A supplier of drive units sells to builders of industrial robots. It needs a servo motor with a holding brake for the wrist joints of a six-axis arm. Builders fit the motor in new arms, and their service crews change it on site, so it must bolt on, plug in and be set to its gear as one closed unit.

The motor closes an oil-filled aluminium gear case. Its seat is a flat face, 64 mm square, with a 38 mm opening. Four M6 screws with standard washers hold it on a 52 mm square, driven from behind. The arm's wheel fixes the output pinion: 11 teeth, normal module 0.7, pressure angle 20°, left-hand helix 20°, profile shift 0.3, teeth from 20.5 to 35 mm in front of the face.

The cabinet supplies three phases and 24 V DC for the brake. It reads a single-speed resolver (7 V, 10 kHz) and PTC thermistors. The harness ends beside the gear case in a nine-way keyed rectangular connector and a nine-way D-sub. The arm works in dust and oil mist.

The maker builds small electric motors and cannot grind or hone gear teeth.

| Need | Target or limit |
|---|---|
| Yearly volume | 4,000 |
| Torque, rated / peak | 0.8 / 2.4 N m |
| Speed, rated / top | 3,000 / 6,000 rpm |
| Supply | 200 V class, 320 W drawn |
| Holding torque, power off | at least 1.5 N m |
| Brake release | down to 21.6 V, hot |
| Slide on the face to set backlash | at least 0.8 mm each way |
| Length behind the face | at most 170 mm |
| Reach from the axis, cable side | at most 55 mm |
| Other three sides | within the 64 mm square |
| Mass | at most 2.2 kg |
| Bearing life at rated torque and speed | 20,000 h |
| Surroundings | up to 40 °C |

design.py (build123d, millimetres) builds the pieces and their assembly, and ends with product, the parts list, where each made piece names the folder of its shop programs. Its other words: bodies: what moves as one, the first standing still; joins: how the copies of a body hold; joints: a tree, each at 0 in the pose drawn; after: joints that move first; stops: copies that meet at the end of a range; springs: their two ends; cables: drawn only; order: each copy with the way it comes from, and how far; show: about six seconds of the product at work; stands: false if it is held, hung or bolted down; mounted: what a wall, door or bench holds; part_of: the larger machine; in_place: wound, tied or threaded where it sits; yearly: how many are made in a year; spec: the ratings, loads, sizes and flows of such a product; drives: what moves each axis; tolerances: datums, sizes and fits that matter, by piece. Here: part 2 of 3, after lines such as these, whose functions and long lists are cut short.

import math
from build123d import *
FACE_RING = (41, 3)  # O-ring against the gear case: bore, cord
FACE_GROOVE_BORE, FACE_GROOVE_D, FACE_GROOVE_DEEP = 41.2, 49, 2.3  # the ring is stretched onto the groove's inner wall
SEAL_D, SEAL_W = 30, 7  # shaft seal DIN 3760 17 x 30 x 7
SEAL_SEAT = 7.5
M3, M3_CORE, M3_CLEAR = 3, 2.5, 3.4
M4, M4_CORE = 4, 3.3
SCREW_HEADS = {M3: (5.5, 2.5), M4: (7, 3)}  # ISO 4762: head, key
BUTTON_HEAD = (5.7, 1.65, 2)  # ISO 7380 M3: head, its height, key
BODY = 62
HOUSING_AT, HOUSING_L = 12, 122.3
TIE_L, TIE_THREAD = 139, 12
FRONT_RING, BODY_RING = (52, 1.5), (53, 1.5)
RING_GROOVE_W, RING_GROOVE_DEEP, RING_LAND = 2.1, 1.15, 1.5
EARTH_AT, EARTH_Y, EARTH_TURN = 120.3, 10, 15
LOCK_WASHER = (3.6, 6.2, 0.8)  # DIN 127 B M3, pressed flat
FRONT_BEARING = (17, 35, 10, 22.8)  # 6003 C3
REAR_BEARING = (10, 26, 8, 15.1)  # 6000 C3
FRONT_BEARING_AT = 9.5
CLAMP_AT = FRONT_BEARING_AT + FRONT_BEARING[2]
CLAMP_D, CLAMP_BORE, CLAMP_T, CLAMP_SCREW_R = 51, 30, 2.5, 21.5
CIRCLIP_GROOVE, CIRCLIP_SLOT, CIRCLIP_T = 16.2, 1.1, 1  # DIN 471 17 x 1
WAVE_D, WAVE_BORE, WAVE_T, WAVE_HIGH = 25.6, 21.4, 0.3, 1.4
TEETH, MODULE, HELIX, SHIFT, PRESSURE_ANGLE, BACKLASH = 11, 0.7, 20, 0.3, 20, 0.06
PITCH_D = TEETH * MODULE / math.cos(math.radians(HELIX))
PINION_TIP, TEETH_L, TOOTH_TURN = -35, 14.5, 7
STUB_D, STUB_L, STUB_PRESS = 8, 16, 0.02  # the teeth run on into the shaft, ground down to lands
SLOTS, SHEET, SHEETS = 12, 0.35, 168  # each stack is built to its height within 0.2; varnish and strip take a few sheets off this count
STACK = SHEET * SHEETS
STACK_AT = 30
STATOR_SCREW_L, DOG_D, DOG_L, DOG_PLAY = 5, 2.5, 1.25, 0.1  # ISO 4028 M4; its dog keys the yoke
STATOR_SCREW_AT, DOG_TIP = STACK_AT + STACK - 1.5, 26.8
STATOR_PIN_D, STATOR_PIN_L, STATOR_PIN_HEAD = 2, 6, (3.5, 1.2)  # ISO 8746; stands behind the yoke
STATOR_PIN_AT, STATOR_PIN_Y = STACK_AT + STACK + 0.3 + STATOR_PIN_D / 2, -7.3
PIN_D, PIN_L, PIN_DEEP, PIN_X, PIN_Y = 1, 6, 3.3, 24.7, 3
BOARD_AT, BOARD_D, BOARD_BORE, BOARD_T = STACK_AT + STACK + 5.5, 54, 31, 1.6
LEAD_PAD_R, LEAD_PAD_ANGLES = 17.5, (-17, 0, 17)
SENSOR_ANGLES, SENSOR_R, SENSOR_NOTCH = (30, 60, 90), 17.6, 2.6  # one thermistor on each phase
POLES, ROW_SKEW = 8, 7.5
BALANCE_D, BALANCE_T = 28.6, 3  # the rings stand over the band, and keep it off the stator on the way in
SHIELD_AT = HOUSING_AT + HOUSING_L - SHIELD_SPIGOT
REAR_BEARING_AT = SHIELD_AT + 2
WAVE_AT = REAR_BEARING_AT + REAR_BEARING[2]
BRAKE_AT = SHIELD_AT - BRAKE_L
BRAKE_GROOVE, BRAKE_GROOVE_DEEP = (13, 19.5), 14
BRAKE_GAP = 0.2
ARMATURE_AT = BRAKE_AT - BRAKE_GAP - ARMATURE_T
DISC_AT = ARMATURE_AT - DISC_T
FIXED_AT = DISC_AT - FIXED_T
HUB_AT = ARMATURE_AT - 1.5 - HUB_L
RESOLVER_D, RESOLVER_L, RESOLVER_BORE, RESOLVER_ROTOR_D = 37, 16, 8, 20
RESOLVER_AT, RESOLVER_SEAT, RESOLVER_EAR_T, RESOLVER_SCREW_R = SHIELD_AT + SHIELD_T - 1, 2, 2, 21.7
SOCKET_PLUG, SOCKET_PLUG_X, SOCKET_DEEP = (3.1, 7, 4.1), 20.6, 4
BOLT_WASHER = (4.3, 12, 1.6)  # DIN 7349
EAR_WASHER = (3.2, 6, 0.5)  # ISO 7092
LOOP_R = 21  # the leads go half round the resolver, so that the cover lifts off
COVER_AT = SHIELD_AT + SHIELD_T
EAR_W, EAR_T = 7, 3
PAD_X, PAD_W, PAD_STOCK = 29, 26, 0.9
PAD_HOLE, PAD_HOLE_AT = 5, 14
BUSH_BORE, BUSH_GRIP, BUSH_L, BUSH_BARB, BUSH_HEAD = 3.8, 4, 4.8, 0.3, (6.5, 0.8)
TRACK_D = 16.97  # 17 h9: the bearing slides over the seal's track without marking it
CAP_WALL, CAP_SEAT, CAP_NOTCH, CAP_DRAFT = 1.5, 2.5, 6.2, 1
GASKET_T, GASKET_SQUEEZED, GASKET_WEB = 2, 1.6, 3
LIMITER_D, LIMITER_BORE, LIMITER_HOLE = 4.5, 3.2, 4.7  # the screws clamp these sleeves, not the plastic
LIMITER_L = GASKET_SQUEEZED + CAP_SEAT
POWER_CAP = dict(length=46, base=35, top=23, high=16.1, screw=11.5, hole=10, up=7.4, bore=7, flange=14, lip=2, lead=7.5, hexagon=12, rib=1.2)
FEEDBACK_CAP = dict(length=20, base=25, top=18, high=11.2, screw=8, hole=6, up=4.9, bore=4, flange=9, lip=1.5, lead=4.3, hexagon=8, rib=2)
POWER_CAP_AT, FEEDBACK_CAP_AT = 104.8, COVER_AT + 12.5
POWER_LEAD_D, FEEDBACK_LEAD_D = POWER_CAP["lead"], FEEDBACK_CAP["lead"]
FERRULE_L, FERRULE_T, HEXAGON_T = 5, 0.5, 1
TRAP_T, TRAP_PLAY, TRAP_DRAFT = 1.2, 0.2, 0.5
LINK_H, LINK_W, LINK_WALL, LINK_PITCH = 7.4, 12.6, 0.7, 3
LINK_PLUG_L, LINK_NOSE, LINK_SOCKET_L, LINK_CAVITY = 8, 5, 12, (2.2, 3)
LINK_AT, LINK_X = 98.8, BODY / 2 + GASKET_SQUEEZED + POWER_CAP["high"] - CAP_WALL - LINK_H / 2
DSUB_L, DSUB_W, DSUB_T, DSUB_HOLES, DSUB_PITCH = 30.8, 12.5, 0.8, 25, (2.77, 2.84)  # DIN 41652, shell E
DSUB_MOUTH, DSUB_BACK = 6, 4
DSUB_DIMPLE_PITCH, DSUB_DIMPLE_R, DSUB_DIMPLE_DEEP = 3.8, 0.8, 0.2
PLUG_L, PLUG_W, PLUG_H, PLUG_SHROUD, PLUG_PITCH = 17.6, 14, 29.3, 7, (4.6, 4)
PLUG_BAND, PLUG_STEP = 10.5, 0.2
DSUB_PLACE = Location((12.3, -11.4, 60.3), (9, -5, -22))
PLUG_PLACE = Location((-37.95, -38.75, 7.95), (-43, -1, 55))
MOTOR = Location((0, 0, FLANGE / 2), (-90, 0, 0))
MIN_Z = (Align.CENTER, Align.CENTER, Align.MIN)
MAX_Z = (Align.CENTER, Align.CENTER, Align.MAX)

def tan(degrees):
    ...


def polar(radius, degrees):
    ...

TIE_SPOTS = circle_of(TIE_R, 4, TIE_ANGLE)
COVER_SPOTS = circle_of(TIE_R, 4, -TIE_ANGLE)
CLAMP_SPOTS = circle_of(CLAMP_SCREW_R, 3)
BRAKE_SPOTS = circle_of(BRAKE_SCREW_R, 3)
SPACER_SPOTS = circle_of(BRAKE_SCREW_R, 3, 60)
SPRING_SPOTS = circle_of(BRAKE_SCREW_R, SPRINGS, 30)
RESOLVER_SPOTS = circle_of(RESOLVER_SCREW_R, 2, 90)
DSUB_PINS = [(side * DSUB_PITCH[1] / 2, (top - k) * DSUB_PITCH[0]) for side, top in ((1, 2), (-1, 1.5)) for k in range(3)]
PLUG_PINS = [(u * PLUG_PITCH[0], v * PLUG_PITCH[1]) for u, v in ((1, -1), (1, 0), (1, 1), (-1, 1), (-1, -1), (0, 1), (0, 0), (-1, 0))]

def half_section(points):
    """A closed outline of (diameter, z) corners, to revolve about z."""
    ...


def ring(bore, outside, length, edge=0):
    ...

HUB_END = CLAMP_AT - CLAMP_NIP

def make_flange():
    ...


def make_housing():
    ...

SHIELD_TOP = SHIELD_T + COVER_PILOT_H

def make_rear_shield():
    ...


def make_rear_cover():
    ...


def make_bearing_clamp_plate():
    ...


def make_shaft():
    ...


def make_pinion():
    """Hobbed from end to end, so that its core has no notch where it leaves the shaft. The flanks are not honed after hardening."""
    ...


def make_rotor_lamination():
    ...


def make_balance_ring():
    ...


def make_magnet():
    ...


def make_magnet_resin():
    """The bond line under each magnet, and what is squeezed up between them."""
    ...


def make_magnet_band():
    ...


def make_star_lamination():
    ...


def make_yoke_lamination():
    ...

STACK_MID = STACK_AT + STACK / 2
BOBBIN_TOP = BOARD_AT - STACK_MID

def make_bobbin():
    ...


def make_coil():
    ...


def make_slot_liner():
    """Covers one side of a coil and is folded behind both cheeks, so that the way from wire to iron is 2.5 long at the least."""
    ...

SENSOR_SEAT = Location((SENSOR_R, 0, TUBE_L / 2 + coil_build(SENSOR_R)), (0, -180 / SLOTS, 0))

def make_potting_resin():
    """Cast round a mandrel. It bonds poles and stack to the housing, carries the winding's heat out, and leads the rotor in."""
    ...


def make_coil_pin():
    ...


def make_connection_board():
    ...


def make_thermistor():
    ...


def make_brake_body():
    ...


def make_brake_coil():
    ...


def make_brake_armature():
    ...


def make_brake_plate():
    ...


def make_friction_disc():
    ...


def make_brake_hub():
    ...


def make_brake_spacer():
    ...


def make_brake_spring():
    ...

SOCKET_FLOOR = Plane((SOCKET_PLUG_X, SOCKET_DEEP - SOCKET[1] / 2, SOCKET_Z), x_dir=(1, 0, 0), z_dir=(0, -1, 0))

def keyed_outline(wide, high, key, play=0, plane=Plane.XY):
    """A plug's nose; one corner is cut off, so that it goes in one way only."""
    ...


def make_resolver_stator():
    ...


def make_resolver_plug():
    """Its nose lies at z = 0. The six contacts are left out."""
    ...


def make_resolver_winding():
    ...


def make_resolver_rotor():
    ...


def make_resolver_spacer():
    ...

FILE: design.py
# ---------------------------------------------------------------- cable exits; z stands off the motor, the lead leaves along -x

def cap_form(cap, wall=0):
    """An exit cap's hood with two screw notches; with a wall, the room inside it."""
    high, lean = cap["high"] - wall, (cap["base"] - cap["top"]) / 2 / (cap["high"] - CAP_SEAT)
    base, knee = cap["base"] - 2 * wall, CAP_SEAT - wall * (math.hypot(1, lean) - 1) / lean
    with BuildPart() as form:
        with BuildSketch():
            Rectangle(cap["length"] - 2 * wall, base)
        extrude(amount=high, taper=CAP_DRAFT)
        with BuildSketch(Plane.YZ):
            top = base / 2 - (high - knee) * lean
            Polygon((base / 2, 0), (base / 2, knee), (top, high), (-top, high), (-base / 2, knee), (-base / 2, 0), align=None)
        extrude(amount=cap["length"], both=True, mode=Mode.INTERSECT)
        fillet([e for e in form.edges() if e.center().Z > CAP_SEAT + 1], 2 - wall)
        floor = 0 if wall else CAP_SEAT
        with BuildSketch(Plane.XY.offset(cap["high"])):
            with Locations((0, cap["screw"] + 5), (0, -cap["screw"] - 5)):
                SlotCenterToCenter(10, CAP_NOTCH + 2 * wall + 2 * (cap["high"] - CAP_SEAT) * tan(CAP_DRAFT), rotation=90)
        extrude(amount=floor - cap["high"], taper=CAP_DRAFT, mode=Mode.SUBTRACT)
    return form.part


def cap_room(cap):
    """Two angle ribs hang from the roof: they hold the flats of the lead's clamp against a twist, and stand behind it against a push"""
    front = cap["up"] * tan(CAP_DRAFT) - cap["length"] / 2 + CAP_WALL + cap["lip"] + TRAP_PLAY
    roof, tip = cap["high"] - CAP_WALL, cap["up"] - cap["hexagon"] / 3
    with BuildPart() as room:
        add(cap_form(cap, CAP_WALL))
        with BuildSketch(Plane.XY.offset(roof)):
            with Locations((front, cap["hexagon"] / 2 + TRAP_PLAY / 4)):
                Rectangle(HEXAGON_T + cap["rib"], TRAP_T, align=(Align.MIN, Align.MIN))
            with Locations((front + HEXAGON_T, cap["lead"] / 2 + FERRULE_T + TRAP_PLAY)):
                Rectangle(cap["rib"], cap["base"] / 2, align=(Align.MIN, Align.MIN))
            mirror(about=Plane.XZ)
        extrude(amount=roof - tip, dir=(0, 0, -1), taper=TRAP_DRAFT, mode=Mode.SUBTRACT)
    return room.part


def exit_cap(cap):
    with BuildPart() as part:
        add(cap_form(cap))
        add(cap_room(cap), mode=Mode.SUBTRACT)
        with Locations((0, cap["screw"]), (0, -cap["screw"])):
            Cylinder(LIMITER_HOLE / 2, CAP_SEAT, align=MIN_Z, mode=Mode.SUBTRACT)
        with BuildSketch(Plane.YZ.offset(-cap["length"] / 2)):
            with Locations((0, cap["up"])):
                Circle(cap["hole"] / 2)
        extrude(amount=CAP_WALL + 0.5, mode=Mode.SUBTRACT)
    return part.part


def exit_gasket(cap):
    with BuildPart() as gasket:
        with BuildSketch() as window:
            Rectangle(cap["length"] - 2 * GASKET_WEB - 0.2, cap["base"] - 2 * GASKET_WEB - 0.2)
            with Locations((0, cap["screw"] + 3), (0, -cap["screw"] - 3)):
                SlotCenterToCenter(6, M3_CLEAR + 2 * GASKET_WEB + 0.2, rotation=90, mode=Mode.SUBTRACT)
            fillet([v for v in window.vertices() if abs(v.Y) > cap["base"] / 2 - GASKET_WEB - 0.2], 0.8)
        with BuildSketch():
            RectangleRounded(cap["length"], cap["base"], 1)
            add(window.sketch, mode=Mode.SUBTRACT)
            with Locations((0, cap["screw"]), (0, -cap["screw"])):
                Circle(LIMITER_HOLE / 2, mode=Mode.SUBTRACT)
        extrude(gasket.pending_faces[-1], amount=GASKET_T)
    return gasket.part


def make_power_exit_cap():
    return exit_cap(POWER_CAP)


def make_feedback_exit_cap():
    return exit_cap(FEEDBACK_CAP)


def make_exit_sleeve():
    return ring(LIMITER_BORE, LIMITER_D, LIMITER_L)


def make_power_exit_gasket():
    return exit_gasket(POWER_CAP)


def make_feedback_exit_gasket():
    return exit_gasket(FEEDBACK_CAP)


# ---------------------------------------------------------------- standard parts

def cap_screw(d, length):
    """ISO 4762."""
    head, key = SCREW_HEADS[d]
    with BuildPart() as screw:
        revolve(half_section([(0, -length), (0.76 * d, -length), (d, 0.12 * d - length), (d, 0), (head, 0), (head, 0.9 * d), (0.9 * head, d), (0, d)]), Axis.Z)
        with BuildSketch(Plane.XY.offset(d)):
            RegularPolygon(key / 2, 6, major_radius=False)
        extrude(amount=-0.55 * d, mode=Mode.SUBTRACT)
    return screw.part


def button_screw(length):
    """ISO 7380 M3; its low head keeps clear of the winding and the board."""
    head, high, key = BUTTON_HEAD
    with BuildPart() as screw:
        revolve(half_section([(0, -length), (0.76 * M3, -length), (M3, 0.12 * M3 - length), (M3, 0), (head, 0), (head, 0.15 * high), (0.91 * head, 0.4 * high), (0.45 * head, high), (0, high)]), Axis.Z)
        with BuildSketch(Plane.XY.offset(high)):
            RegularPolygon(key / 2, 6, major_radius=False)
        extrude(amount=-0.35 * M3, mode=Mode.SUBTRACT)
    return screw.part


def make_through_screw():
    """Longer than any stock M3, so it is headed to order."""
    return cap_screw(M3, TIE_L)


def make_screw():
    return cap_screw(M3, 8)


def make_clamp_plate_screw():
    return button_screw(8)


def make_brake_plate_screw():
    return button_screw(14)


def make_brake_screw():
    return cap_screw(M3, 20)


def make_earth_screw():
    return cap_screw(M3, 6)


def make_resolver_bolt():
    return cap_screw(M4, 10)


def make_resolver_washer():
    return ring(*BOLT_WASHER)


def make_ear_washer():
    return ring(*EAR_WASHER)


def make_earth_washer():
    _, d, t = LOCK_WASHER
    with BuildPart() as washer:
        add(ring(*LOCK_WASHER))
        with Locations(Location((-d / 2, 0, t / 2), (30, 0, 0))):
            Box(d / 2, 0.25, 4 * t, mode=Mode.SUBTRACT)
    return washer.part


def make_stator_screw():
    """ISO 4028."""
    with BuildPart() as screw:
        revolve(half_section([(0, 0), (DOG_D, 0), (DOG_D, DOG_L), (M4_CORE, DOG_L), (M4, DOG_L + 0.35), (M4, STATOR_SCREW_L - 0.35), (M4_CORE, STATOR_SCREW_L), (0, STATOR_SCREW_L)]), Axis.Z)
        with BuildSketch(Plane.XY.offset(STATOR_SCREW_L)):
            RegularPolygon(1, 6, major_radius=False)
        extrude(amount=-1.5, mode=Mode.SUBTRACT)
    return screw.part


def make_stator_pin():
    """Three grooves raise the ridges that grip the hole."""
    d, tip, (head, high) = STATOR_PIN_D, 0.6, STATOR_PIN_HEAD
    with BuildPart() as pin:
        with BuildSketch():
            Circle(d / 2)
            for side in (-17, 17):
                with PolarLocations(d / 2 - 0.065, 3, side):
                    Circle(0.14)
            with PolarLocations(d / 2, 3):
                Rectangle(0.2 * d, 0.2 * d, rotation=45, mode=Mode.SUBTRACT)
        extrude(amount=tip - STATOR_PIN_L)
        with Locations((0, 0, -STATOR_PIN_L)):
            Cone(0.38 * d, 0.49 * d, tip, align=MIN_Z)
        with BuildSketch(Plane.XZ):
            with BuildLine():
                TangentArc((0, high), (head / 2, 0), tangent=(1, 0))
                Polyline((head / 2, 0), (0, 0), (0, high))
            make_face()
        revolve(axis=Axis.Z)
    return pin.part


def inner_ring(bearing):
    return ring(bearing[0], bearing[3], bearing[2], 0.3)


def outer_ring(bearing):
    """With its balls and shields, which lie 0.3 under the faces."""
    _, d, w, inner = bearing
    rim = d - (d - inner) * 0.45
    with BuildPart() as part:
        revolve(half_section([(inner + 0.1, 0.3), (rim, 0.3), (rim, 0), (d - 0.6, 0), (d, 0.3), (d, w - 0.3), (d - 0.6, w), (rim, w), (rim, w - 0.3), (inner + 0.1, w - 0.3)]), Axis.Z)
    return part.part


def make_front_bearing_inner_ring():
    return inner_ring(FRONT_BEARING)


def make_front_bearing_outer_ring():
    return outer_ring(FRONT_BEARING)


def make_rear_bearing_inner_ring():
    return inner_ring(REAR_BEARING)


def make_rear_bearing_outer_ring():
    return outer_ring(REAR_BEARING)


def make_shaft_seal():
    """Its open side, with the garter spring, faces the oil at +z."""
    r, h, w = TRACK_D / 2, (SEAL_D - TRACK_D) / 2, SEAL_W
    case = [(0.93, 0), (1, 0.1), (1, 0.9), (0.93, 1), (0.76, 1), (0.72, 0.95), (0.72, 0.28)]
    lip = [(0.3, 0.28), (0.25, 0.42), (0.3, 0.56), (0.3, 0.76), (0.36, 0.8), (0.36, 0.88), (0.3, 0.95), (0.23, 0.95), (0, 0.72), (0.205, 0.28), (0.22, 0)]
    with BuildPart() as seal:
        with BuildSketch(Plane.XZ):
            with BuildLine():
                Polyline(*[(r + a * h, b * w) for a, b in case], *[(r + a * w, b * w) for a, b in lip], close=True)
            make_face()
            with Locations((r + 0.34 * w, 0.66 * w)):
                Circle(0.07 * w)
        revolve(axis=Axis.Z)
    return seal.part


def o_ring(bore, cord):
    with BuildPart() as part:
        Torus((bore + cord) / 2, cord / 2)
    return part.part


def make_face_o_ring():
    return o_ring(*FACE_RING)


def make_front_o_ring():
    return o_ring(*FRONT_RING)


def make_cover_o_ring():
    """A size under its groove, so that it clings there when the cover is off."""
    return o_ring(*FRONT_RING)


def make_rear_o_ring():
    return o_ring(*BODY_RING)


def make_circlip():
    inner, lug, back, wide, gap, hole = CIRCLIP_GROOVE / 2, 3.8, 2.3, 3.4, 3.3, 1.7
    across = (gap + wide) / 2
    down = math.sqrt((inner + lug - hole) ** 2 - across**2)
    with BuildPart() as clip:
        with BuildSketch():
            with Locations((0, 0.2 * back)):
                Circle(inner + 0.8 * back)
            with Locations((-across, -0.6 * inner), (across, -0.6 * inner)):
                Rectangle(wide, inner + lug, align=(Align.CENTER, Align.MAX))
            Circle(inner + lug, mode=Mode.INTERSECT)
            Circle(inner, mode=Mode.SUBTRACT)
            Rectangle(gap, inner + 2 * lug, align=(Align.CENTER, Align.MAX), mode=Mode.SUBTRACT)
            with Locations((-across, -down), (across, -down)):
                Circle(hole / 2, mode=Mode.SUBTRACT)
        extrude(amount=CIRCLIP_T)
    return clip.part


def make_wave_washer():
    wave = (WAVE_HIGH - WAVE_T) / 2
    rims = [Edge.make_spline([(*polar(d / 2, a), wave + wave * math.cos(math.radians(3 * a))) for a in range(0, 360, 10)], periodic=True) for d in (WAVE_BORE, WAVE_D)]
    with BuildPart() as washer:
        extrude(Face.make_surface_from_curves(*rims), amount=WAVE_T, dir=(0, 0, 1))
    return washer.part


def grommet(cap):
    with BuildPart() as part:
        with Locations((0, 0, cap["lip"] / 2), (0, 0, -CAP_WALL - cap["lip"] / 2)):
            Cylinder(cap["flange"] / 2, cap["lip"])
        fillet(part.edges().filter_by(GeomType.CIRCLE), 0.4 * cap["lip"])
        Cylinder(cap["hole"] / 2, CAP_WALL, align=MAX_Z)
        Hole(cap["bore"] / 2)
    return part.part


def make_power_grommet():
    return grommet(POWER_CAP)


def make_feedback_grommet():
    return grommet(FEEDBACK_CAP)


def make_lead_bush():
    with BuildPart() as bush:
        (head, high), shank = BUSH_HEAD, PAD_HOLE - 0.1
        revolve(half_section([(BUSH_BORE, high), (head, high), (head, 0), (shank, 0), (shank, -BUSH_GRIP), (PAD_HOLE + 2 * BUSH_BARB, -BUSH_GRIP),
                              (shank - 0.3, -BUSH_L), (BUSH_BORE, -BUSH_L)]), Axis.Z)
        with Locations((0, 0, -0.5)), PolarLocations(0, 2, angular_range=180):  # slits leave four legs that spring
            Box(head, 0.8, BUSH_L, align=MAX_Z, mode=Mode.SUBTRACT)
    return bush.part


def cable_clamp(cap):
    """Crimped on the jacket; its hexagon is wider than the hole that the lead leaves by."""
    with BuildPart() as clamp:
        with BuildSketch():
            RegularPolygon(cap["hexagon"] / 2, 6, major_radius=False)
        extrude(amount=-HEXAGON_T)
        Cylinder(cap["lead"] / 2 + FERRULE_T, FERRULE_L, align=MAX_Z)
        Hole(cap["lead"] / 2)
    return clamp.part


def make_power_cable_clamp():
    return cable_clamp(POWER_CAP)


def make_feedback_cable_clamp():
    return cable_clamp(FEEDBACK_CAP)


LUG_T, LUG_BARREL, LUG_L = 0.75, 3.3, 9


def make_earth_lug():
    with BuildPart() as lug:
        with BuildSketch():
            Circle(2.85)
            Rectangle(4.8, 2.8, align=(Align.MIN, Align.CENTER))
            Circle(1.6, mode=Mode.SUBTRACT)
        extrude(amount=LUG_T)
        with BuildSketch(Plane.YZ.offset(LUG_L)):
            with Locations((0, LUG_BARREL / 2)):
                Circle(LUG_BARREL / 2)
                Circle(LUG_BARREL / 2 - LUG_T, mode=Mode.SUBTRACT)
        extrude(amount=-4.8)
    return lug.part


# ---------------------------------------------------------------- plugs

LINK_NOSE_SIZE = (LINK_H - 2 * LINK_WALL, LINK_W - 2 * LINK_WALL)


def make_lead_plug():
    """Ends the power lead inside the cap. Its contacts and the socket's are left out."""
    under = -LINK_H / 2
    with BuildPart() as plug:
        Box(LINK_H, LINK_W, LINK_PLUG_L, align=MAX_Z)
        extrude(keyed_outline(*LINK_NOSE_SIZE, 1.2), amount=LINK_NOSE)
        with BuildSketch(Plane.XZ):  # catch
            Polygon((under, -1), (under - 0.5, -2.2), (under - 0.5, -3), (under, -3), align=None)
        extrude(amount=1.5, both=True)
        with Locations((0, 0, -LINK_PLUG_L)), GridLocations(LINK_PITCH, LINK_PITCH, 2, 4):
            Cylinder(LINK_CAVITY[0] / 2, LINK_CAVITY[1], align=MIN_Z, mode=Mode.SUBTRACT)
    return plug.part


def make_motor_socket():
    """Takes the crimped ends of the phase, brake and thermistor leads once they are out of the housing's window."""
    latch = [(0, 7), (1.4, 7), (1.4, -5.4), (0.6, -5.4), (0.1, -4), (0.1, -3.05), (0.6, -3.05), (0.6, 5.5), (0, 5.5)]
    with BuildPart() as socket:
        Box(LINK_H, LINK_W, LINK_SOCKET_L, align=MIN_Z)
        extrude(keyed_outline(*LINK_NOSE_SIZE, 1.2, 0.1), amount=LINK_NOSE + 0.1, mode=Mode.SUBTRACT)
        with BuildSketch(Plane.XZ):
            Polygon(*[(-LINK_H / 2 - x, z) for x, z in latch], align=None)
        extrude(amount=1.5, both=True)
        with Locations((0, 0, LINK_SOCKET_L)), GridLocations(LINK_PITCH, LINK_PITCH, 2, 4):
            Cylinder(LINK_CAVITY[0] / 2, LINK_CAVITY[1], align=MAX_Z, mode=Mode.SUBTRACT)
    return socket.part


def d_outline(y, long, wide, corner):
    """The D of a D-sub, its long side toward +x and its flanks at 10 degrees."""
    with BuildSketch(Plane.XZ.offset(-y)) as outline:
        Trapezoid(long, wide, 80, rotation=90)
        fillet(outline.vertices(), corner)
    return outline.sketch


def make_d_sub_shell():
    """The mouth faces -y."""
    outside, inside = (18.8, 9.2, 2.9), (17.9, 8.4, 2.5)
    dimples = [(side * (outside[1] / 2 + DSUB_DIMPLE_R - DSUB_DIMPLE_DEEP), -DSUB_MOUTH / 2, k * DSUB_DIMPLE_PITCH) for side in (1, -1) for k in (-1, 0, 1)]
    with BuildPart() as mouth:
        extrude(d_outline(DSUB_BACK, *inside), amount=DSUB_BACK + DSUB_MOUTH)
        with Locations(*dimples):
            Sphere(DSUB_DIMPLE_R + (outside[1] - inside[1]) / 2, rotation=(0, 0, 90), mode=Mode.SUBTRACT)
    with BuildPart() as shell:
        with BuildSketch(Plane.XZ):
            RectangleRounded(DSUB_W, DSUB_L, 1.2)
        extrude(amount=-DSUB_T)
        extrude(d_outline(0, *outside), amount=DSUB_MOUTH)
        fillet(shell.faces().filter_by(Axis.Y).sort_by(Axis.Y)[1].inner_wires()[0].edges(), 0.6)
        extrude(d_outline(0, 20.3, 10.7, 2.9), amount=-DSUB_BACK)
        add(mouth.part, mode=Mode.SUBTRACT)
        with Locations(*dimples):  # they earth the mating shell
            Sphere(DSUB_DIMPLE_R, rotation=(0, 0, 90), mode=Mode.SUBTRACT)
        with Locations(Plane.XZ), GridLocations(0, DSUB_HOLES, 1, 2):  # eyelets hold the flange's two sheets together
            Cylinder(1.9, 0.1, align=MIN_Z)
            Cylinder(1.6, 4 * DSUB_T, mode=Mode.SUBTRACT)
    return shell.part


def make_d_sub_insert():
    with BuildPart() as insert:
        extrude(d_outline(DSUB_BACK, 17.9, 8.4, 2.5), amount=DSUB_BACK)
        with BuildSketch(Plane.XZ):
            with Locations(*[(side * DSUB_PITCH[1] / 2, (k - (count - 1) / 2) * DSUB_PITCH[0]) for side, count in ((1, 5), (-1, 4)) for k in range(count)]):
                Circle(0.5)
        extrude(amount=-DSUB_BACK, mode=Mode.SUBTRACT)
    return insert.part


def contact(d, length):
    with BuildPart() as pin:
        Cylinder(d / 2, length, align=MIN_Z)
        fillet(pin.edges().sort_by(Axis.Z)[0], 0.45 * d)
    return pin.part


def make_d_sub_pin():
    return contact(1, DSUB_MOUTH - 0.8 + DSUB_BACK)


PLUG_PIN_D, PLUG_PIN_L = 1.6, 20


def make_power_plug():
    """The mouth faces -z; a latch lies in a channel on each narrow side."""
    side, channel = PLUG_L / 2, PLUG_W - 5.2
    with BuildPart() as plug:
        Box(PLUG_L, PLUG_W, PLUG_H, align=MIN_Z)
        Box(PLUG_L, PLUG_W + 2 * PLUG_STEP, PLUG_BAND, align=MIN_Z)  # the shroud's long walls stand proud
        with GridLocations(PLUG_L, PLUG_W - 1, 2, 2):  # guide ribs at the mouth
            Box(1, 1, PLUG_SHROUD + 1, align=MIN_Z)
        with Locations((0, 0, PLUG_H)), GridLocations(PLUG_L, PLUG_W - 2.6, 2, 2):  # lugs for a hood
            Box(2, 2.6, 2.8, align=MAX_Z)
        chamfer([edge for edge in plug.edges().filter_by(Axis.Y) if abs(edge.center().X) > side + 0.9], 0.4)
        with GridLocations(PLUG_L, 0, 2, 1):
            Box(3, channel, PLUG_H, align=MIN_Z, mode=Mode.SUBTRACT)
        with Locations((0, 0, PLUG_H)), GridLocations(PLUG_L, 0, 2, 1):  # a step in each channel's floor
            Box(3 + 2 * PLUG_STEP, channel, 3.5, align=MAX_Z, mode=Mode.SUBTRACT)
        Box(PLUG_L - 2, PLUG_W - 2, PLUG_SHROUD, align=MIN_Z, mode=Mode.SUBTRACT)
        with Locations((PLUG_PITCH[0] / 2, 1 - PLUG_W / 2)):  # key: the plug mates one way round only
            Box(1.4, 1.5, PLUG_SHROUD, align=(Align.CENTER, Align.MIN, Align.MIN))
        with BuildSketch(Plane.XZ):  # latch arms with their hooks, pivots and thumb pads
            latch = [(0.3, 0), (1.7, 0.4), (1.9, 18), (2.5, 18), (2.5, 21.6), (0.6, 22), (0.6, 13.5), (-1.5, 13.5), (-1.5, 11), (0.6, 11), (0.6, 2.2), (-0.5, 2.2), (-0.5, 1.4)]
            Polygon(*[(side + x, z) for x, z in latch], align=None)
            mirror(about=Plane.YZ)
        extrude(amount=2.6, both=True)
        with BuildSketch(Plane.XY.offset(PLUG_H)):
            with GridLocations(*PLUG_PITCH, 3, 3):
                Circle(1.6)
        extrude(amount=PLUG_PIN_L + 0.5 - PLUG_H, mode=Mode.SUBTRACT)
        with GridLocations(*PLUG_PITCH, 3, 3):
            Cylinder(PLUG_PIN_D / 2, PLUG_H, align=MIN_Z, mode=Mode.SUBTRACT)
    return plug.part


def make_power_pin():
    return contact(PLUG_PIN_D, PLUG_PIN_L)


# the sleeve's middle line in the product's frame, with its outside and bore
SLEEVE_LINE = [((-31.6, 14, 67.8), 8.5, POWER_LEAD_D), ((-34.5, 12.7, 63), 8.8, POWER_LEAD_D), ((-37, 9.8, 57.5), 9, POWER_LEAD_D),
               ((-38.7, 5.5, 52), 8.8, 7.6), ((-39.5, 2.5, 48.5), 6.6, 5.6), ((-40.2, -3, 42.5), 6.2, 5.4)]
SLEEVE_WAYS = [Vector(SLEEVE_LINE[min(k + 1, len(SLEEVE_LINE) - 1)][0]) - Vector(SLEEVE_LINE[max(k - 1, 0)][0]) for k in range(len(SLEEVE_LINE))]
SLEEVE_PLANES = [Plane(at, x_dir=way.cross(Vector(0, 1, 0)), z_dir=way) for (at, _, _), way in zip(SLEEVE_LINE, SLEEVE_WAYS)]


def make_shrink_sleeve():
    with BuildPart() as sleeve:
        for column, mode in ((1, Mode.ADD), (2, Mode.SUBTRACT)):
            for plane, row in zip(SLEEVE_PLANES, SLEEVE_LINE):
                with BuildSketch(Plane(plane.origin - Vector(SLEEVE_LINE[0][0]), plane.x_dir, plane.z_dir)):
                    Circle(row[column] / 2)
            loft(mode=mode)
    return sleeve.part


# ---------------------------------------------------------------- places

def at(station, x=0, y=0, turn=0, over=False):
    """A place on the motor; over turns the piece to face forward."""
    return MOTOR * Location((x, y, station), (0, 0, turn)) * Rot(180 * over, 0, 0)


def on_side(x, station, y=0):
    """A place on the exit side of the motor, with z outward and x to the rear."""
    return MOTOR * Plane((x, y, station), x_dir=(0, 0, 1), z_dir=(1, 0, 0)).location


def grommet_place(cap):
    return Location((cap["up"] * tan(CAP_DRAFT) - cap["length"] / 2, 0, cap["up"]), (0, CAP_DRAFT - 90, 0))


POLE_PLACES = [at(STACK_MID, turn=k * 360 / SLOTS) for k in range(SLOTS)]
POWER_EXIT, FEEDBACK_EXIT = on_side(BODY / 2 + GASKET_SQUEEZED, POWER_CAP_AT), on_side(PAD_X + GASKET_SQUEEZED, FEEDBACK_CAP_AT)
EXIT_SCREW_PLACES = [place * Pos(0, side * cap["screw"], CAP_SEAT) for place, cap in ((POWER_EXIT, POWER_CAP), (FEEDBACK_EXIT, FEEDBACK_CAP)) for side in (1, -1)]
LINK_PLACE = at(LINK_AT + LINK_PLUG_L, LINK_X)
RESOLVER_PLUG_PLACE = at(RESOLVER_AT, turn=180) * SOCKET_FLOOR.location
RESOLVER_EARS = RESOLVER_AT + RESOLVER_SEAT + RESOLVER_EAR_T
EARTH_PLACE = on_side(BODY / 2, EARTH_AT, EARTH_Y) * Rot(0, 0, 180 - EARTH_TURN)
MAGNET_TURNS = [(row, k * 360 / POLES + ROW_SKEW * (0.5 - row)) for row in range(2) for k in range(POLES)]

if __name__ == "__main__":
    star, yoke, core, magnet, balance = make_star_lamination(), make_yoke_lamination(), make_rotor_lamination(), make_magnet(), make_balance_ring()
    bobbin, coil, pin, spacer, spring = make_bobbin(), make_coil(), make_coil_pin(), make_brake_spacer(), make_brake_spring()
    screw, plate_screw, brake_screw, through_screw = make_screw(), make_brake_plate_screw(), make_brake_screw(), make_through_screw()
    clamp_screw, ear_washer, exit_sleeve, liner = make_clamp_plate_screw(), make_ear_washer(), make_exit_sleeve(), make_slot_liner()
    thermistor, d_sub_pin, power_pin = make_thermistor(), make_d_sub_pin(), make_power_pin()
    assembly = Compound(children=[
        at(0) * make_flange(),  # Flange-1
        at(HOUSING_AT) * make_housing(),  # Housing-1
        at(SHIELD_AT) * make_rear_shield(),  # Rear shield-1
        at(COVER_AT) * make_rear_cover(),  # Rear cover-1
        *[at(COVER_AT, x, y) * through_screw for x, y in TIE_SPOTS],  # Through screw
        *[at(COVER_AT + EAR_T, x, y) * screw for x, y in COVER_SPOTS],  # Cover screw, thread lock
        at(FACE_GROOVE_DEEP - FACE_RING[1] / 2) * make_face_o_ring(),  # Face O-ring-1
        at(HUB_END - RING_LAND - RING_GROOVE_W / 2) * make_front_o_ring(),  # Front O-ring-1
        at(SHIELD_AT + RING_LAND + RING_GROOVE_W / 2) * make_rear_o_ring(),  # Rear O-ring-1
        at(COVER_AT - RING_GROOVE_DEEP / 2) * make_cover_o_ring(),  # Cover O-ring-1
        at(SEAL_SEAT, over=True) * make_shaft_seal(),  # Shaft seal-1
        at(FRONT_BEARING_AT) * make_front_bearing_inner_ring(),  # Front bearing inner ring-1
        at(FRONT_BEARING_AT) * make_front_bearing_outer_ring(),  # Front bearing outer ring-1
        at(FRONT_BEARING_AT - CIRCLIP_T) * make_circlip(),  # Circlip-1
        at(CLAMP_AT) * make_bearing_clamp_plate(),  # Bearing clamp plate-1
        *[at(CLAMP_AT + CLAMP_T, x, y) * clamp_screw for x, y in CLAMP_SPOTS],  # Clamp plate screw, thread lock
        at(REAR_BEARING_AT) * make_rear_bearing_inner_ring(),  # Rear bearing inner ring-1
        at(REAR_BEARING_AT) * make_rear_bearing_outer_ring(),  # Rear bearing outer ring-1
        at(WAVE_AT) * make_wave_washer(),  # Wave washer-1
        at(0) * make_shaft(),  # Shaft-1
        at(PINION_TIP, turn=TOOTH_TURN) * make_pinion(),  # Pinion-1
        *[at(z) * balance for z in (STACK_AT - BALANCE_T, STACK_AT + STACK)],  # Balance ring
        *[at(STACK_AT + (k + (k >= SHEETS / 2)) * SHEET, over=k >= SHEETS / 2) * core for k in range(SHEETS)],  # Rotor lamination
        *[at(STACK_AT + row * STACK / 2, turn=turn) * magnet for row, turn in MAGNET_TURNS],  # Magnet
        at(STACK_AT) * make_magnet_resin(),  # Magnet resin-1
        at(STACK_AT) * make_magnet_band(),  # Magnet band-1
        *[at(STACK_AT + k * SHEET) * star for k in range(SHEETS)],  # Star lamination
        *[at(STACK_AT + k * SHEET) * yoke for k in range(SHEETS)],  # Yoke lamination
        *[place * bobbin for place in POLE_PLACES],  # Bobbin
        *[place * coil for place in POLE_PLACES],  # Stator coil
        *[place * Pos(PIN_X, y, BOBBIN_TOP - PIN_DEEP) * pin for place in POLE_PLACES for y in (-PIN_Y, PIN_Y)],  # Coil pin
        *[place * Rot(side, 0, 0) * liner for place in POLE_PLACES for side in (0, 180)],  # Slot liner
        at(STACK_MID) * make_potting_resin(),  # Potting resin-1
        on_side(DOG_TIP, STATOR_SCREW_AT) * make_stator_screw(),  # Stator screw, thread lock-1
        on_side(BODY / 2, STATOR_PIN_AT, STATOR_PIN_Y) * make_stator_pin(),  # Stator pin-1
        at(BOARD_AT) * make_connection_board(),  # Connection board-1
        *[at(STACK_MID, turn=angle) * SENSOR_SEAT * thermistor for angle in SENSOR_ANGLES],  # Thermistor
        at(HUB_AT) * make_brake_hub(),  # Brake hub-1
        at(DISC_AT) * make_friction_disc(),  # Friction disc-1
        at(FIXED_AT) * make_brake_plate(),  # Brake plate-1
        at(ARMATURE_AT) * make_brake_armature(),  # Brake armature-1
        at(BRAKE_AT) * make_brake_body(),  # Brake body-1
        at(BRAKE_AT + 0.5) * make_brake_coil(),  # Brake coil-1
        *[at(DISC_AT, x, y) * spacer for x, y in SPACER_SPOTS],  # Brake spacer
        *[at(BRAKE_AT - BRAKE_GAP, x, y) * spring for x, y in SPRING_SPOTS],  # Brake spring
        *[at(FIXED_AT, x, y, over=True) * plate_screw for x, y in SPACER_SPOTS],  # Brake plate screw, thread lock
        *[at(SHIELD_AT + SHIELD_TOP, x, y) * brake_screw for x, y in BRAKE_SPOTS],  # Brake screw, thread lock
        at(WAVE_AT) * make_resolver_spacer(),  # Resolver spacer-1
        at(RESOLVER_AT) * make_resolver_rotor(),  # Resolver rotor-1
        at(RESOLVER_AT, turn=180) * make_resolver_stator(),  # Resolver stator-1
        at(RESOLVER_AT, turn=180) * make_resolver_winding(),  # Resolver winding-1
        RESOLVER_PLUG_PLACE * make_resolver_plug(),  # Resolver plug-1
        at(RESOLVER_AT + RESOLVER_L) * make_resolver_washer(),  # Resolver washer-1
        at(RESOLVER_AT + RESOLVER_L + BOLT_WASHER[2]) * make_resolver_bolt(),  # Resolver bolt, thread lock-1
        *[at(RESOLVER_EARS, x, y) * ear_washer for x, y in RESOLVER_SPOTS],  # Ear washer
        *[at(RESOLVER_EARS + EAR_WASHER[2], x, y) * screw for x, y in RESOLVER_SPOTS],  # Resolver screw, thread lock
        EARTH_PLACE * make_earth_lug(),  # Earth lug-1
        EARTH_PLACE * Pos(0, 0, LUG_T) * make_earth_washer(),  # Earth washer-1
        EARTH_PLACE * Pos(0, 0, LUG_T + LOCK_WASHER[2]) * make_earth_screw(),  # Earth screw-1
        on_side(BODY / 2, POWER_CAP_AT) * make_power_exit_gasket(),  # Power exit gasket-1
        POWER_EXIT * make_power_exit_cap(),  # Power exit cap-1
        POWER_EXIT * grommet_place(POWER_CAP) * make_power_grommet(),  # Power grommet-1
        POWER_EXIT * grommet_place(POWER_CAP) * Pos(0, 0, -CAP_WALL - POWER_CAP["lip"]) * make_power_cable_clamp(),  # Power cable clamp-1
        LINK_PLACE * make_lead_plug(),  # Lead plug-1
        LINK_PLACE * make_motor_socket(),  # Motor socket-1
        on_side(PAD_X, COVER_AT + PAD_HOLE_AT) * make_lead_bush(),  # Lead bush-1
        on_side(PAD_X, FEEDBACK_CAP_AT) * make_feedback_exit_gasket(),  # Feedback exit gasket-1
        FEEDBACK_EXIT * make_feedback_exit_cap(),  # Feedback exit cap-1
        FEEDBACK_EXIT * grommet_place(FEEDBACK_CAP) * make_feedback_grommet(),  # Feedback grommet-1
        FEEDBACK_EXIT * grommet_place(FEEDBACK_CAP) * Pos(0, 0, -CAP_WALL - FEEDBACK_CAP["lip"]) * make_feedback_cable_clamp(),  # Feedback cable clamp-1
        *[place * Pos(0, 0, -LIMITER_L) * exit_sleeve for place in EXIT_SCREW_PLACES],  # Exit sleeve
        *[place * screw for place in EXIT_SCREW_PLACES],  # Exit screw, thread lock
        Pos(SLEEVE_LINE[0][0]) * make_shrink_sleeve(),  # Shrink sleeve-1
        PLUG_PLACE * make_power_plug(),  # Power plug-1
        *[PLUG_PLACE * Pos(x, y, 0.5) * power_pin for x, y in PLUG_PINS],  # Power pin
        DSUB_PLACE * make_d_sub_shell(),  # D-sub shell-1
        DSUB_PLACE * make_d_sub_insert(),  # D-sub insert-1
        *[DSUB_PLACE * Location((x, 0.8 - DSUB_MOUTH, z), (-90, 0, 0)) * d_sub_pin for x, z in DSUB_PINS],  # D-sub pin
    ])


# ---------------------------------------------------------------- product

def spot(place, *point):
    return [round(v, 2) for v in (place * Pos(*point)).position]


def way(place, *direction):
    return [round(v, 3) for v in ((place * Pos(*direction)).position - place.position).normalized()]


def stop(place, point, direction):
    return ["frame", spot(place, *point), way(place, *direction)]


def lead(d, finish, *stops):
    return {"d": d, "finish": finish, "through": list(stops)}

def free_run(points):
    """Stops along a lead that hangs free, each heading from the point before it to the one after."""
    return [stop(Location(), b, tuple(Vector(c) - Vector(a))) for a, b, c in zip(points, points[1:], points[2:])]


def in_jacket(stops, x, y):
    """The stops of a core that enters a jacket at x, y from its middle, and keeps that place in it."""
    across, core = Vector(1, 0, 0), []
    for _, point, direction in stops:
        ahead = Vector(direction).normalized()
        across -= ahead * across.dot(ahead)
        core.append(stop(Plane(point, x_dir=across, z_dir=ahead).location, (x, -y, 0), (0, 0, 1)))
    return core


def backward(stops):
    return [[body, point, [-v for v in direction]] for body, point, direction in stops[::-1]]


def copies(name, count):
    return [f"{name}-{k + 1}" for k in range(count)]


def put(names, direction, travel):
    return {"put": [names] if isinstance(names, str) else names, "from": direction, "travel": travel}


def stacked(name):
    names = copies(name, SHEETS)
    return [{"put": names[:1]}, *[put(sheet, REAR, 2) for sheet in names[1:]]]


def made(name, material, finish, **words):
    return {name: {"folder": name.lower().replace(" ", "_"), "material": material, "finish": finish, **words}}


def bought(name, material, finish, grams, **words):
    return {"bought": name, "material": material, "finish": finish, "grams": grams, **words}


REAR, FRONT, OUT, INWARD = [0, 1, 0], [0, -1, 0], [1, 0, 0], [-1, 0, 0]
TO_REAR, TO_FRONT, OUTWARD = (0, 0, 1), (0, 0, -1), (1, 0, 0)
POWER_X, FEEDBACK_X = BODY / 2 + GASKET_SQUEEZED + POWER_CAP["up"], PAD_X + GASKET_SQUEEZED + FEEDBACK_CAP["up"]
POWER_FRONT, FEEDBACK_FRONT = POWER_CAP_AT - POWER_CAP["length"] / 2, FEEDBACK_CAP_AT - FEEDBACK_CAP["length"] / 2
JACKET_END, BRAID_END = (front + CAP_WALL + cap["lip"] + FERRULE_L + 0.1 for front, cap in ((POWER_FRONT, POWER_CAP), (FEEDBACK_FRONT, FEEDBACK_CAP)))
PHASE_D, PHASE_TAIL_D, EARTH_D, BRAKE_WIRE_D, SIGNAL_D = 1.6, 1.3, 1.8, 1, 0.8
RESOLVER_COLOURS = ("red", "yellow", "brown", "white", "blue", "black")
PHASE_TURN, SENSOR_TURN, BRAKE_TURN = BOARD_AT + 5.5, BOARD_AT + 4.1, BRAKE_AT + 1.7  # stations at which the motor's leads cross to the window
PHASE_RUN, SIGNAL_RUN = 34.2, 32.2  # how far out they run to the rear, under the connector
LINK_END = LINK_AT + LINK_PLUG_L + LINK_SOCKET_L
PHASE_WAYS, SIGNAL_WAYS = ([(LINK_X + row * LINK_PITCH, (k - 1.5) * LINK_PITCH) for k in range(4)] for row in (-0.5, 0.5))
BRAID_START = Plane((14.5, 3, 67), z_dir=(-0.3, 1, 0)).location

POWER_ARCH = [(POWER_X, 61, 32), (40.3, 39, 35), (41.3, 25, 44), (40.5, 18.3, 55), (36.8, 15.5, 67.6), (29.3, 15, 79), (19, 15, 87.8), (9, 15, 91.6), (1, 15, 92.3),
              (-8.3, 15, 90.5), (-17.5, 15, 84.6), (-25, 14.8, 76.8), SLEEVE_LINE[0][0]]
FEEDBACK_RUN = [(FEEDBACK_X, FEEDBACK_FRONT - 16, 46), (31.5, FEEDBACK_FRONT - 30.5, 61), (25, 70, 65.5), (16, 48, 66), (6, 32, 66), (3.5, 21, 66.3), (9, 11.5, 66.6), tuple(BRAID_START.position)]
POWER_JACKET = [stop(MOTOR, (POWER_X, 0, JACKET_END), TO_FRONT), stop(Location(), POWER_ARCH[0], FRONT), *free_run(POWER_ARCH),
                *[stop(plane.location, (0, 0, 0), (0, 0, 1)) for plane in SLEEVE_PLANES[:3]]]
FEEDBACK_JACKET = [stop(MOTOR, (FEEDBACK_X, 0, BRAID_END), TO_FRONT), stop(MOTOR, (FEEDBACK_X, 0, FEEDBACK_FRONT - 2), TO_FRONT), stop(Location(), FEEDBACK_RUN[0], (0, 0, 1)),
                   stop(Location(), FEEDBACK_RUN[1], (-0.25, -1, 0.2)), *free_run(FEEDBACK_RUN[1:]), stop(BRAID_START, (0, 0, 0), TO_FRONT)]


def to_socket(run, y, cavity):
    """A motor lead runs to the rear under the connector, and turns forward into its cavity."""
    return [stop(MOTOR, (run, y, LINK_END), TO_REAR), stop(MOTOR, ((run + cavity[0]) / 2, (y + cavity[1]) / 2, LINK_END + (cavity[0] - run) / 2), (cavity[0] - run, cavity[1] - y, 0)),
            stop(MOTOR, (*cavity, LINK_END), TO_FRONT), stop(MOTOR, (*cavity, LINK_END - LINK_CAVITY[1]), TO_FRONT)]


def through_window(station, y, run, bend):
    return [stop(MOTOR, (run - bend, y, station), OUTWARD), stop(MOTOR, (run, y, station + bend), TO_REAR)]


def phase_tail(k):
    (x, y), bend = polar(LEAD_PAD_R, LEAD_PAD_ANGLES[k + 1]), 3 * PHASE_TAIL_D
    return [stop(MOTOR, (x, y, BOARD_AT + BOARD_T), TO_REAR), stop(MOTOR, (x + bend, 0.85 * y, PHASE_TURN), (1, -0.35 * k, 0)), *through_window(PHASE_TURN, 1.4 * k, PHASE_RUN, bend),
            *to_socket(PHASE_RUN, PHASE_WAYS[k + 1][1], PHASE_WAYS[k + 1])]


def brake_tail(y, cavity):
    return [stop(MOTOR, (BRAKE_GROOVE[1] - 0.1, y, BRAKE_TURN), OUTWARD), *through_window(BRAKE_TURN, y, SIGNAL_RUN, 3 * BRAKE_WIRE_D), *to_socket(SIGNAL_RUN, y, cavity)]


def from_thermistor(angle, y):
    return [stop(at(STACK_MID, turn=angle) * SENSOR_SEAT, (0, y, 1.4), (0.27, 0, 1)), stop(at(BOARD_AT + BOARD_T / 2, turn=angle), (SENSOR_R - 0.4, y, 0), TO_REAR)]


def thermistor_link(a, b):
    return [*from_thermistor(a, 0.5), stop(at(SENSOR_TURN + 0.7, turn=(a + b) / 2), (SENSOR_R - 1, 0, 0), (0, 1, 0)), *backward(from_thermistor(b, -0.5))]


def thermistor_tail(start, over_board, y, cavity):
    """over_board: the angle and radius of each stop on its way to the window, and how steeply it heads outward there."""
    return [*start, *[stop(at(SENSOR_TURN, turn=angle), (r, 0, 0), (out, -1, 0)) for angle, r, out in over_board], *through_window(SENSOR_TURN, y, SIGNAL_RUN, 2.5), *to_socket(SIGNAL_RUN, y, cavity)]


def from_lead_plug(cavity, x, y):
    return [stop(MOTOR, (*cavity, LINK_AT + LINK_CAVITY[1]), TO_FRONT), stop(MOTOR, (*cavity, LINK_AT), TO_FRONT), *in_jacket(POWER_JACKET, x, y)]


def earth_core():
    return [stop(EARTH_PLACE, (LUG_L - 4, 0, LUG_BARREL / 2), OUTWARD), stop(EARTH_PLACE, (LUG_L, 0, LUG_BARREL / 2), OUTWARD),
            stop(MOTOR, (PHASE_RUN, 5.2, POWER_CAP_AT), (0.3, -0.3, -1)), *in_jacket(POWER_JACKET, -1.8, 0.8)]


def resolver_core(y, dz):
    hole = COVER_AT + PAD_HOLE_AT + dz
    loop = [stop(at(hole, turn=angle), (LOOP_R + y, 0, 0), (0, -1, 0)) for angle in (120, 80, 45, 14)]
    return [stop(RESOLVER_PLUG_PLACE, (y, dz, SOCKET_PLUG[1]), TO_REAR), *loop, stop(MOTOR, (PAD_X - BUSH_L, y, hole), OUTWARD),
            stop(MOTOR, (FEEDBACK_X - 3.5, y, hole), OUTWARD), *in_jacket(FEEDBACK_JACKET, dz, y)]


def to_plug(x, y):
    """From the mouth of the shrink sleeve to a pin of the power plug."""
    mouth = Location(SLEEVE_LINE[-1][0], PLUG_PLACE.orientation)
    return [stop(mouth, (0.25 * x, 0.3 * y, 1), (0.03 * x, 0.03 * y, -1)), stop(PLUG_PLACE, (x, y, PLUG_H), (0.04 * x, 0.04 * y, -1)), stop(PLUG_PLACE, (x, y, PLUG_PIN_L + 0.5), TO_FRONT)]


PHASE_COLOURS = ("red", "blue", "black")
POWER_CORES = [*[(PHASE_D, colour, from_lead_plug(PHASE_WAYS[k], 0, PHASE_D * (k - 1.4))) for k, colour in enumerate(PHASE_COLOURS)], (EARTH_D, "green", earth_core()),
               (BRAKE_WIRE_D, "yellow", from_lead_plug(SIGNAL_WAYS[0], 1.9, -1.6)), (SIGNAL_D, "blue", from_lead_plug(SIGNAL_WAYS[2], 2.2, 0.5)),
               (BRAKE_WIRE_D, "yellow", from_lead_plug(SIGNAL_WAYS[1], 2.2, -0.5)), (SIGNAL_D, "blue", from_lead_plug(SIGNAL_WAYS[3], 1.9, 1.5))]
RESOLVER_CORES = [resolver_core(y, dz) for y in (-0.5, 0.5) for dz in (-1, 0, 1)]
leads = [
    *[lead(PHASE_TAIL_D, f"{colour} plastic", *phase_tail(k - 1)) for k, colour in enumerate(PHASE_COLOURS)],
    *[lead(BRAKE_WIRE_D, "yellow plastic", *brake_tail(y, cavity)) for y, cavity in zip((-0.6, 0.6), SIGNAL_WAYS)],
    lead(SIGNAL_D, "blue plastic", *thermistor_tail(from_thermistor(SENSOR_ANGLES[0], -0.5), [(22, 19.5, 1.2)], 2.5, SIGNAL_WAYS[2])),
    *[lead(SIGNAL_D, "blue plastic", *thermistor_link(a, b)) for a, b in zip(SENSOR_ANGLES, SENSOR_ANGLES[1:])],
    lead(SIGNAL_D, "blue plastic", *thermistor_tail(from_thermistor(SENSOR_ANGLES[-1], 0.5), [(86, 20, 1.5), (60, 22, 0), (28, 22.5, 0.3)], 3.3, SIGNAL_WAYS[3])),
    lead(POWER_LEAD_D, "black rubber", *POWER_JACKET),
    *[lead(d, f"{colour} plastic", *core, *to_plug(*pin)) for (d, colour, core), pin in zip(POWER_CORES, PLUG_PINS)],
    lead(FEEDBACK_LEAD_D, "#e4e2da plastic", *FEEDBACK_JACKET),
    *[lead(SIGNAL_D, f"{colour} plastic", *core, stop(DSUB_PLACE, (x, DSUB_BACK, z), (0, -1, 0))) for colour, core, (x, z) in zip(RESOLVER_COLOURS, RESOLVER_CORES, DSUB_PINS)],
]

RESOLVER = "brushless resolver size 15, single speed, 7 V 10 kHz, ratio 0.5, D bore 8 mm, 6-way socket"
POWER_PLUG, D_SUB = "rectangular keyed latching plug, 9 ways, 8 pins 1.6 mm, 250 V 13 A", "D-sub plug, 9 ways, 6 crimp pins"
MAGNETS, BOBBINS, PINS = copies("Magnet", 2 * POLES), copies("Bobbin", SLOTS), copies("Coil pin", 2 * SLOTS)
COILS, LINERS, THERMISTORS = copies("Stator coil", SLOTS), copies("Slot liner", 2 * SLOTS), copies("Thermistor", len(SENSOR_ANGLES))
SLEEVES, EXIT_SCREWS = copies("Exit sleeve", 4), copies("Exit screw, thread lock", 4)
FRONT_BALLS, REAR_BALLS = "deep groove ball bearing 6003-2Z C3, 17 x 35 x 10", "deep groove ball bearing 6000-2Z C3, 10 x 26 x 8"
STACKS = [copies(name, SHEETS) for name in ("Rotor lamination", "Star lamination", "Yoke lamination")]
STUB_LAND = [*polar((STUB_D + STUB_PRESS) / 2, -math.degrees((TEETH_L + STUB_L / 2) * tan(HELIX) / (PITCH_D / 2))), TEETH_L + STUB_L / 2]

product = {
    "name": "Robot wrist servo motor with brake, resolver and pinion",
    "yearly": 4000,
    "part_of": "industrial robot wrist",
    "stands": False,
    "mounted": ["Flange-1"],
    "pieces": {
        **made("Flange", "aluminium A356", "aluminium"),
        **made("Housing", "aluminium 6063-T6", "black anodised aluminium"),
        **made("Rear shield", "aluminium A356", "aluminium"),
        **made("Rear cover", "aluminium A380", "black paint"),
        **made("Through screw", "bolt steel 23MnB4", "zinc steel", threads=[{"male": True, "d": M3, "pitch": 0.5, "from": [0, 0, TIE_THREAD - TIE_L], "to": [0, 0, -TIE_L]}]),
        **made("Bearing clamp plate", "structural steel S355", "zinc steel"),
        **made("Shaft", "alloy steel 42CrMo4", "steel"),
        **made("Pinion", "case-hardening steel 16MnCr5", "steel"),
        **made("Balance ring", "brass C360", "brass"),
        **made("Rotor lamination", "electrical steel M270-35A", "steel"),
        **made("Star lamination", "electrical steel M270-35A", "steel"),
        **made("Yoke lamination", "electrical steel M270-35A", "steel"),
        **made("Bobbin", "PA6-GF30 V0", "#e8e2cf plastic"),
        **made("Connection board", "FR4", "green"),
        **made("Brake body", "free-cutting steel 11SMnPb30", "zinc steel"),
        **made("Brake armature", "mild steel S235", "blackened steel"),
        **made("Brake plate", "mild steel S235", "blackened steel"),
        **made("Friction disc", "bakelite", "#5a4632 plastic"),
        **made("Brake hub", "steel C45", "blackened steel"),
        **made("Brake spacer", "stainless steel 303", "stainless steel"),
        **made("Brake spring", "spring steel", "spring steel"),
        **made("Resolver spacer", "stainless steel 303", "stainless steel"),
        **made("Power exit cap", "PBT-GF30 V0", "black plastic"),
        **made("Feedback exit cap", "PBT-GF30 V0", "black plastic"),
        **made("Exit sleeve", "brass C360", "brass"),
        **made("Power exit gasket", "rubber NBR", "black rubber"),
        **made("Feedback exit gasket", "rubber NBR", "black rubber"),
        "Magnet": bought("neodymium arc magnet N45SH, 8.5 x 3 x 29.4", "neodymium magnet", "nickel", 4.6),
        "Magnet resin": bought("toughened heat-curing epoxy resin for bonding magnets, 180 C", "epoxy resin", "#8a8a84 plastic", 0.6),
        "Magnet band": bought("glass-fibre banding tape with epoxy, 0.15 mm", "glass fibre", "#d8cf9a plastic", 1.4),
        "Stator coil": bought("enamelled copper wire 0.475 mm, grade 2, class F, 50 turns, 1.8 A", "copper", "copper", 11.5),
        "Slot liner": bought("aramid insulating paper, class H, cut and folded 0.13 x 13 x 64.8", "aramid paper", "#efe6c8 plastic", 0.09),
        "Potting resin": bought("filled epoxy potting resin, class F, 1 W/mK", "epoxy resin", "#4a3a2c plastic", 20),
        "Stator screw, thread lock": bought("set screw with dog point ISO 4028 M4 x 5", "steel", "blackened steel", 0.3,
                                            threads=[{"male": True, "d": M4, "pitch": 0.7, "from": [0, 0, STATOR_SCREW_L], "to": [0, 0, DOG_L]}]),
        "Stator pin": bought("grooved pin 2 x 6, round head, steel, ISO 8746", "mild steel", "zinc steel", 0.2),
        "Coil pin": bought("tinned terminal pin 1 x 6", "brass", "tin", 0.04),
        "Thermistor": bought("PTC thermistor, one bead of a triplet DIN 44082, 140 C", "ceramic", "blue plastic", 0.1),
        "Brake coil": bought("potted solenoid coil 24 V 11 W, for a 1.7 N m spring brake", "copper", "copper", 46),
        "Resolver stator": bought(RESOLVER, "steel", "stainless steel", 42),
        "Resolver winding": bought(RESOLVER, "copper", "copper", 8),
        "Resolver rotor": bought(RESOLVER, "steel", "steel", 22),
        "Resolver plug": bought("keyed crimp plug, 2 x 3 ways, 1 mm pitch, 50 V 1 A", "PA6", "#e8e2cf plastic", 0.15),
        "Lead plug": bought("keyed in-line crimp plug, 2 x 4 ways, 3 mm pitch, 250 V 8.5 A", "PA6", "#e8e2cf plastic", 1.6),
        "Motor socket": bought("keyed latching in-line crimp socket, 2 x 4 ways, 3 mm pitch, 250 V 8.5 A", "PA6", "#e8e2cf plastic", 1.5),
        "Front bearing inner ring": bought(FRONT_BALLS, "bearing steel", "steel", 11),
        "Front bearing outer ring": bought(FRONT_BALLS, "bearing steel", "steel", 28),
        "Rear bearing inner ring": bought(REAR_BALLS, "bearing steel", "steel", 5),
        "Rear bearing outer ring": bought(REAR_BALLS, "bearing steel", "steel", 14),
        "Shaft seal": bought("rotary shaft seal 17 x 30 x 7, type A, FKM", "rubber FKM", "black rubber", 7.4),
        "Face O-ring": {"bought": "ORING 41x3", "material": "rubber FKM", "finish": "#66665f rubber"},
        "Front O-ring": {"bought": "ORING 52x1.5", "material": "rubber NBR"},
        "Rear O-ring": {"bought": "ORING 53x1.5", "material": "rubber NBR"},
        "Cover O-ring": {"bought": "ORING 52x1.5", "material": "rubber NBR"},
        "Circlip": bought("shaft circlip DIN 471 17 x 1, groove 16.2 x 1.1", "spring steel", "blackened spring steel", 0.83),
        "Wave washer": bought("wave spring washer for bearing 6000, 25.6 x 21.4 x 0.3, 40 N", "spring steel", "bright steel", 0.37, flexible=True),
        "Cover screw, thread lock": {"bought": "ISO4762 M3x8"},
        "Resolver screw, thread lock": {"bought": "ISO4762 M3x8"},
        "Exit screw, thread lock": {"bought": "ISO4762 M3x8"},  # the compound also seals their through holes
        "Clamp plate screw, thread lock": {"bought": "ISO7380 M3x8"},
        "Brake plate screw, thread lock": {"bought": "ISO7380 M3x14"},
        "Brake screw, thread lock": {"bought": "ISO4762 M3x20"},
        "Resolver bolt, thread lock": {"bought": "ISO4762 M4x10"},  # 1.5 N m, against the closed brake
        "Earth screw": {"bought": "ISO4762 M3x6"},
        "Earth washer": bought("spring lock washer M3, DIN 127 B, 3.1 x 6.2 x 0.8", "zinc steel", "zinc steel", 0.11),
        "Ear washer": bought("small washer ISO 7092 M3, 3.2 x 6 x 0.5", "steel", "zinc steel", 0.08),
        "Resolver washer": bought("thick washer DIN 7349 M4, 12 x 1.6, 200 HV", "steel", "zinc steel", 1.24),
        "Earth lug": bought("crimp ring terminal M3, bare, 0.5-1.5 mm2", "copper, tinned", "tin", 0.42),
        "Power grommet": bought("rubber grommet for a 10 mm hole, 10 x 7, 1.5 mm panel", "rubber NBR", "black rubber", 0.68),
        "Feedback grommet": bought("rubber grommet for a 6 mm hole, 6 x 4, 1.5 mm panel", "rubber NBR", "black rubber", 0.23),
        "Lead bush": bought("snap-in cable bush for a 5 mm hole, bore 3.8", "PA6", "black plastic", 0.06),
        "Power cable clamp": bought("crimp ring cable clamp with hexagon flange for a 7.5 mm jacket", "brass", "nickel", 1.1),
        "Feedback cable clamp": bought("crimp ring cable clamp with hexagon flange for a 4.3 mm jacket", "brass", "nickel", 0.6),
        "Shrink sleeve": bought("heat-shrink sleeve 12.7 mm, 32 long", "polyolefin", "black rubber", 0.5),
        "Power plug": bought(POWER_PLUG, "PA6", "black plastic", 6),
        "Power pin": bought(POWER_PLUG, "brass", "gold", 0.35),
        "D-sub shell": bought(D_SUB, "steel", "nickel", 3.5),
        "D-sub insert": bought(D_SUB, "PBT-GF30", "black plastic", 0.8),
        "D-sub pin": bought(D_SUB, "brass", "gold", 0.06),
    },
    "bodies": {
        "frame": ["Flange-1"],
        "rotor": ["Shaft-1", "Pinion-1", *copies("Balance ring", 2), *STACKS[0], *MAGNETS, "Magnet resin-1", "Magnet band-1", "Front bearing inner ring-1", "Rear bearing inner ring-1", "Circlip-1",
                  "Brake hub-1", "Friction disc-1", "Resolver spacer-1", "Resolver rotor-1", "Resolver washer-1", "Resolver bolt, thread lock-1"],  # the disc also floats along its hub
        "armature": ["Brake armature-1"],
    },
    "joins": [
        *[[name, "Shaft-1", "press"] for name in ("Pinion-1", "Brake hub-1", "Front bearing inner ring-1", "Rear bearing inner ring-1")],
        *[[a, b, "glue"] for stack in STACKS for a, b in zip(stack, stack[1:])],  # bonding varnish
        *[[name, "Shaft-1", "glue"] for name in copies("Balance ring", 2)],
        [STACKS[0][0], "Shaft-1", "glue"],
        *[["Magnet resin-1", name, "glue"] for name in (*MAGNETS, *STACKS[0])],
        *[["Magnet band-1", name, "tie"] for name in MAGNETS],  # wound on wet and cured
        *[[name, "Housing-1", "press"] for name in STACKS[2]],  # the housing is shrunk on
        ["Stator pin-1", "Housing-1", "press"],
        *[[star, yoke, "press"] for star, yoke in zip(STACKS[1], STACKS[2])],  # the yoke is shrunk on the teeth
        *[["Potting resin-1", name, "glue"] for name in ("Housing-1", STACKS[2][0], STACKS[2][-1], *BOBBINS, *LINERS, *COILS, *THERMISTORS)],
        *[[coil, name, "linked"] for coil, name in zip(COILS, BOBBINS)],
        *[[BOBBINS[k // 2], name, "overmould"] for k, name in enumerate(PINS)],
        *[[f"Stator coil-{k // 2 + 1}", name, "solder"] for k, name in enumerate(PINS)],
        *[[name, "Connection board-1", "solder"] for name in PINS],
        *[[name, COILS[angle * SLOTS // 360], "glue"] for name, angle in zip(THERMISTORS, SENSOR_ANGLES)],
        ["Lead plug-1", "Power exit cap-1", "glue"],
        ["Motor socket-1", "Lead plug-1", "snap"],
        ["Resolver plug-1", "Resolver stator-1", "snap"],
        ["Brake coil-1", "Brake body-1", "glue"],
        ["Shaft seal-1", "Flange-1", "press"],
        ["Lead bush-1", "Rear cover-1", "snap"],
        ["Face O-ring-1", "Flange-1", "press"],  # held by its own stretch until the motor is mounted
        ["Circlip-1", "Shaft-1", "snap"],
    ],
    "joints": [
        {"name": "brake", "type": "slide", "on": "frame", "moves": "armature", "at": spot(MOTOR, 0, 0, ARMATURE_AT), "axis": REAR, "range": [0, BRAKE_GAP]},
        {"name": "shaft", "type": "hinge", "on": "frame", "moves": "rotor", "at": spot(MOTOR, 0, 0, FRONT_BEARING_AT), "axis": REAR, "after": {"brake": BRAKE_GAP}},
    ],
    "stops": [{"joint": "brake", "at": 0, "between": ["Brake armature-1", "Friction disc-1"]}, {"joint": "brake", "at": BRAKE_GAP, "between": ["Brake armature-1", "Brake body-1"]}],
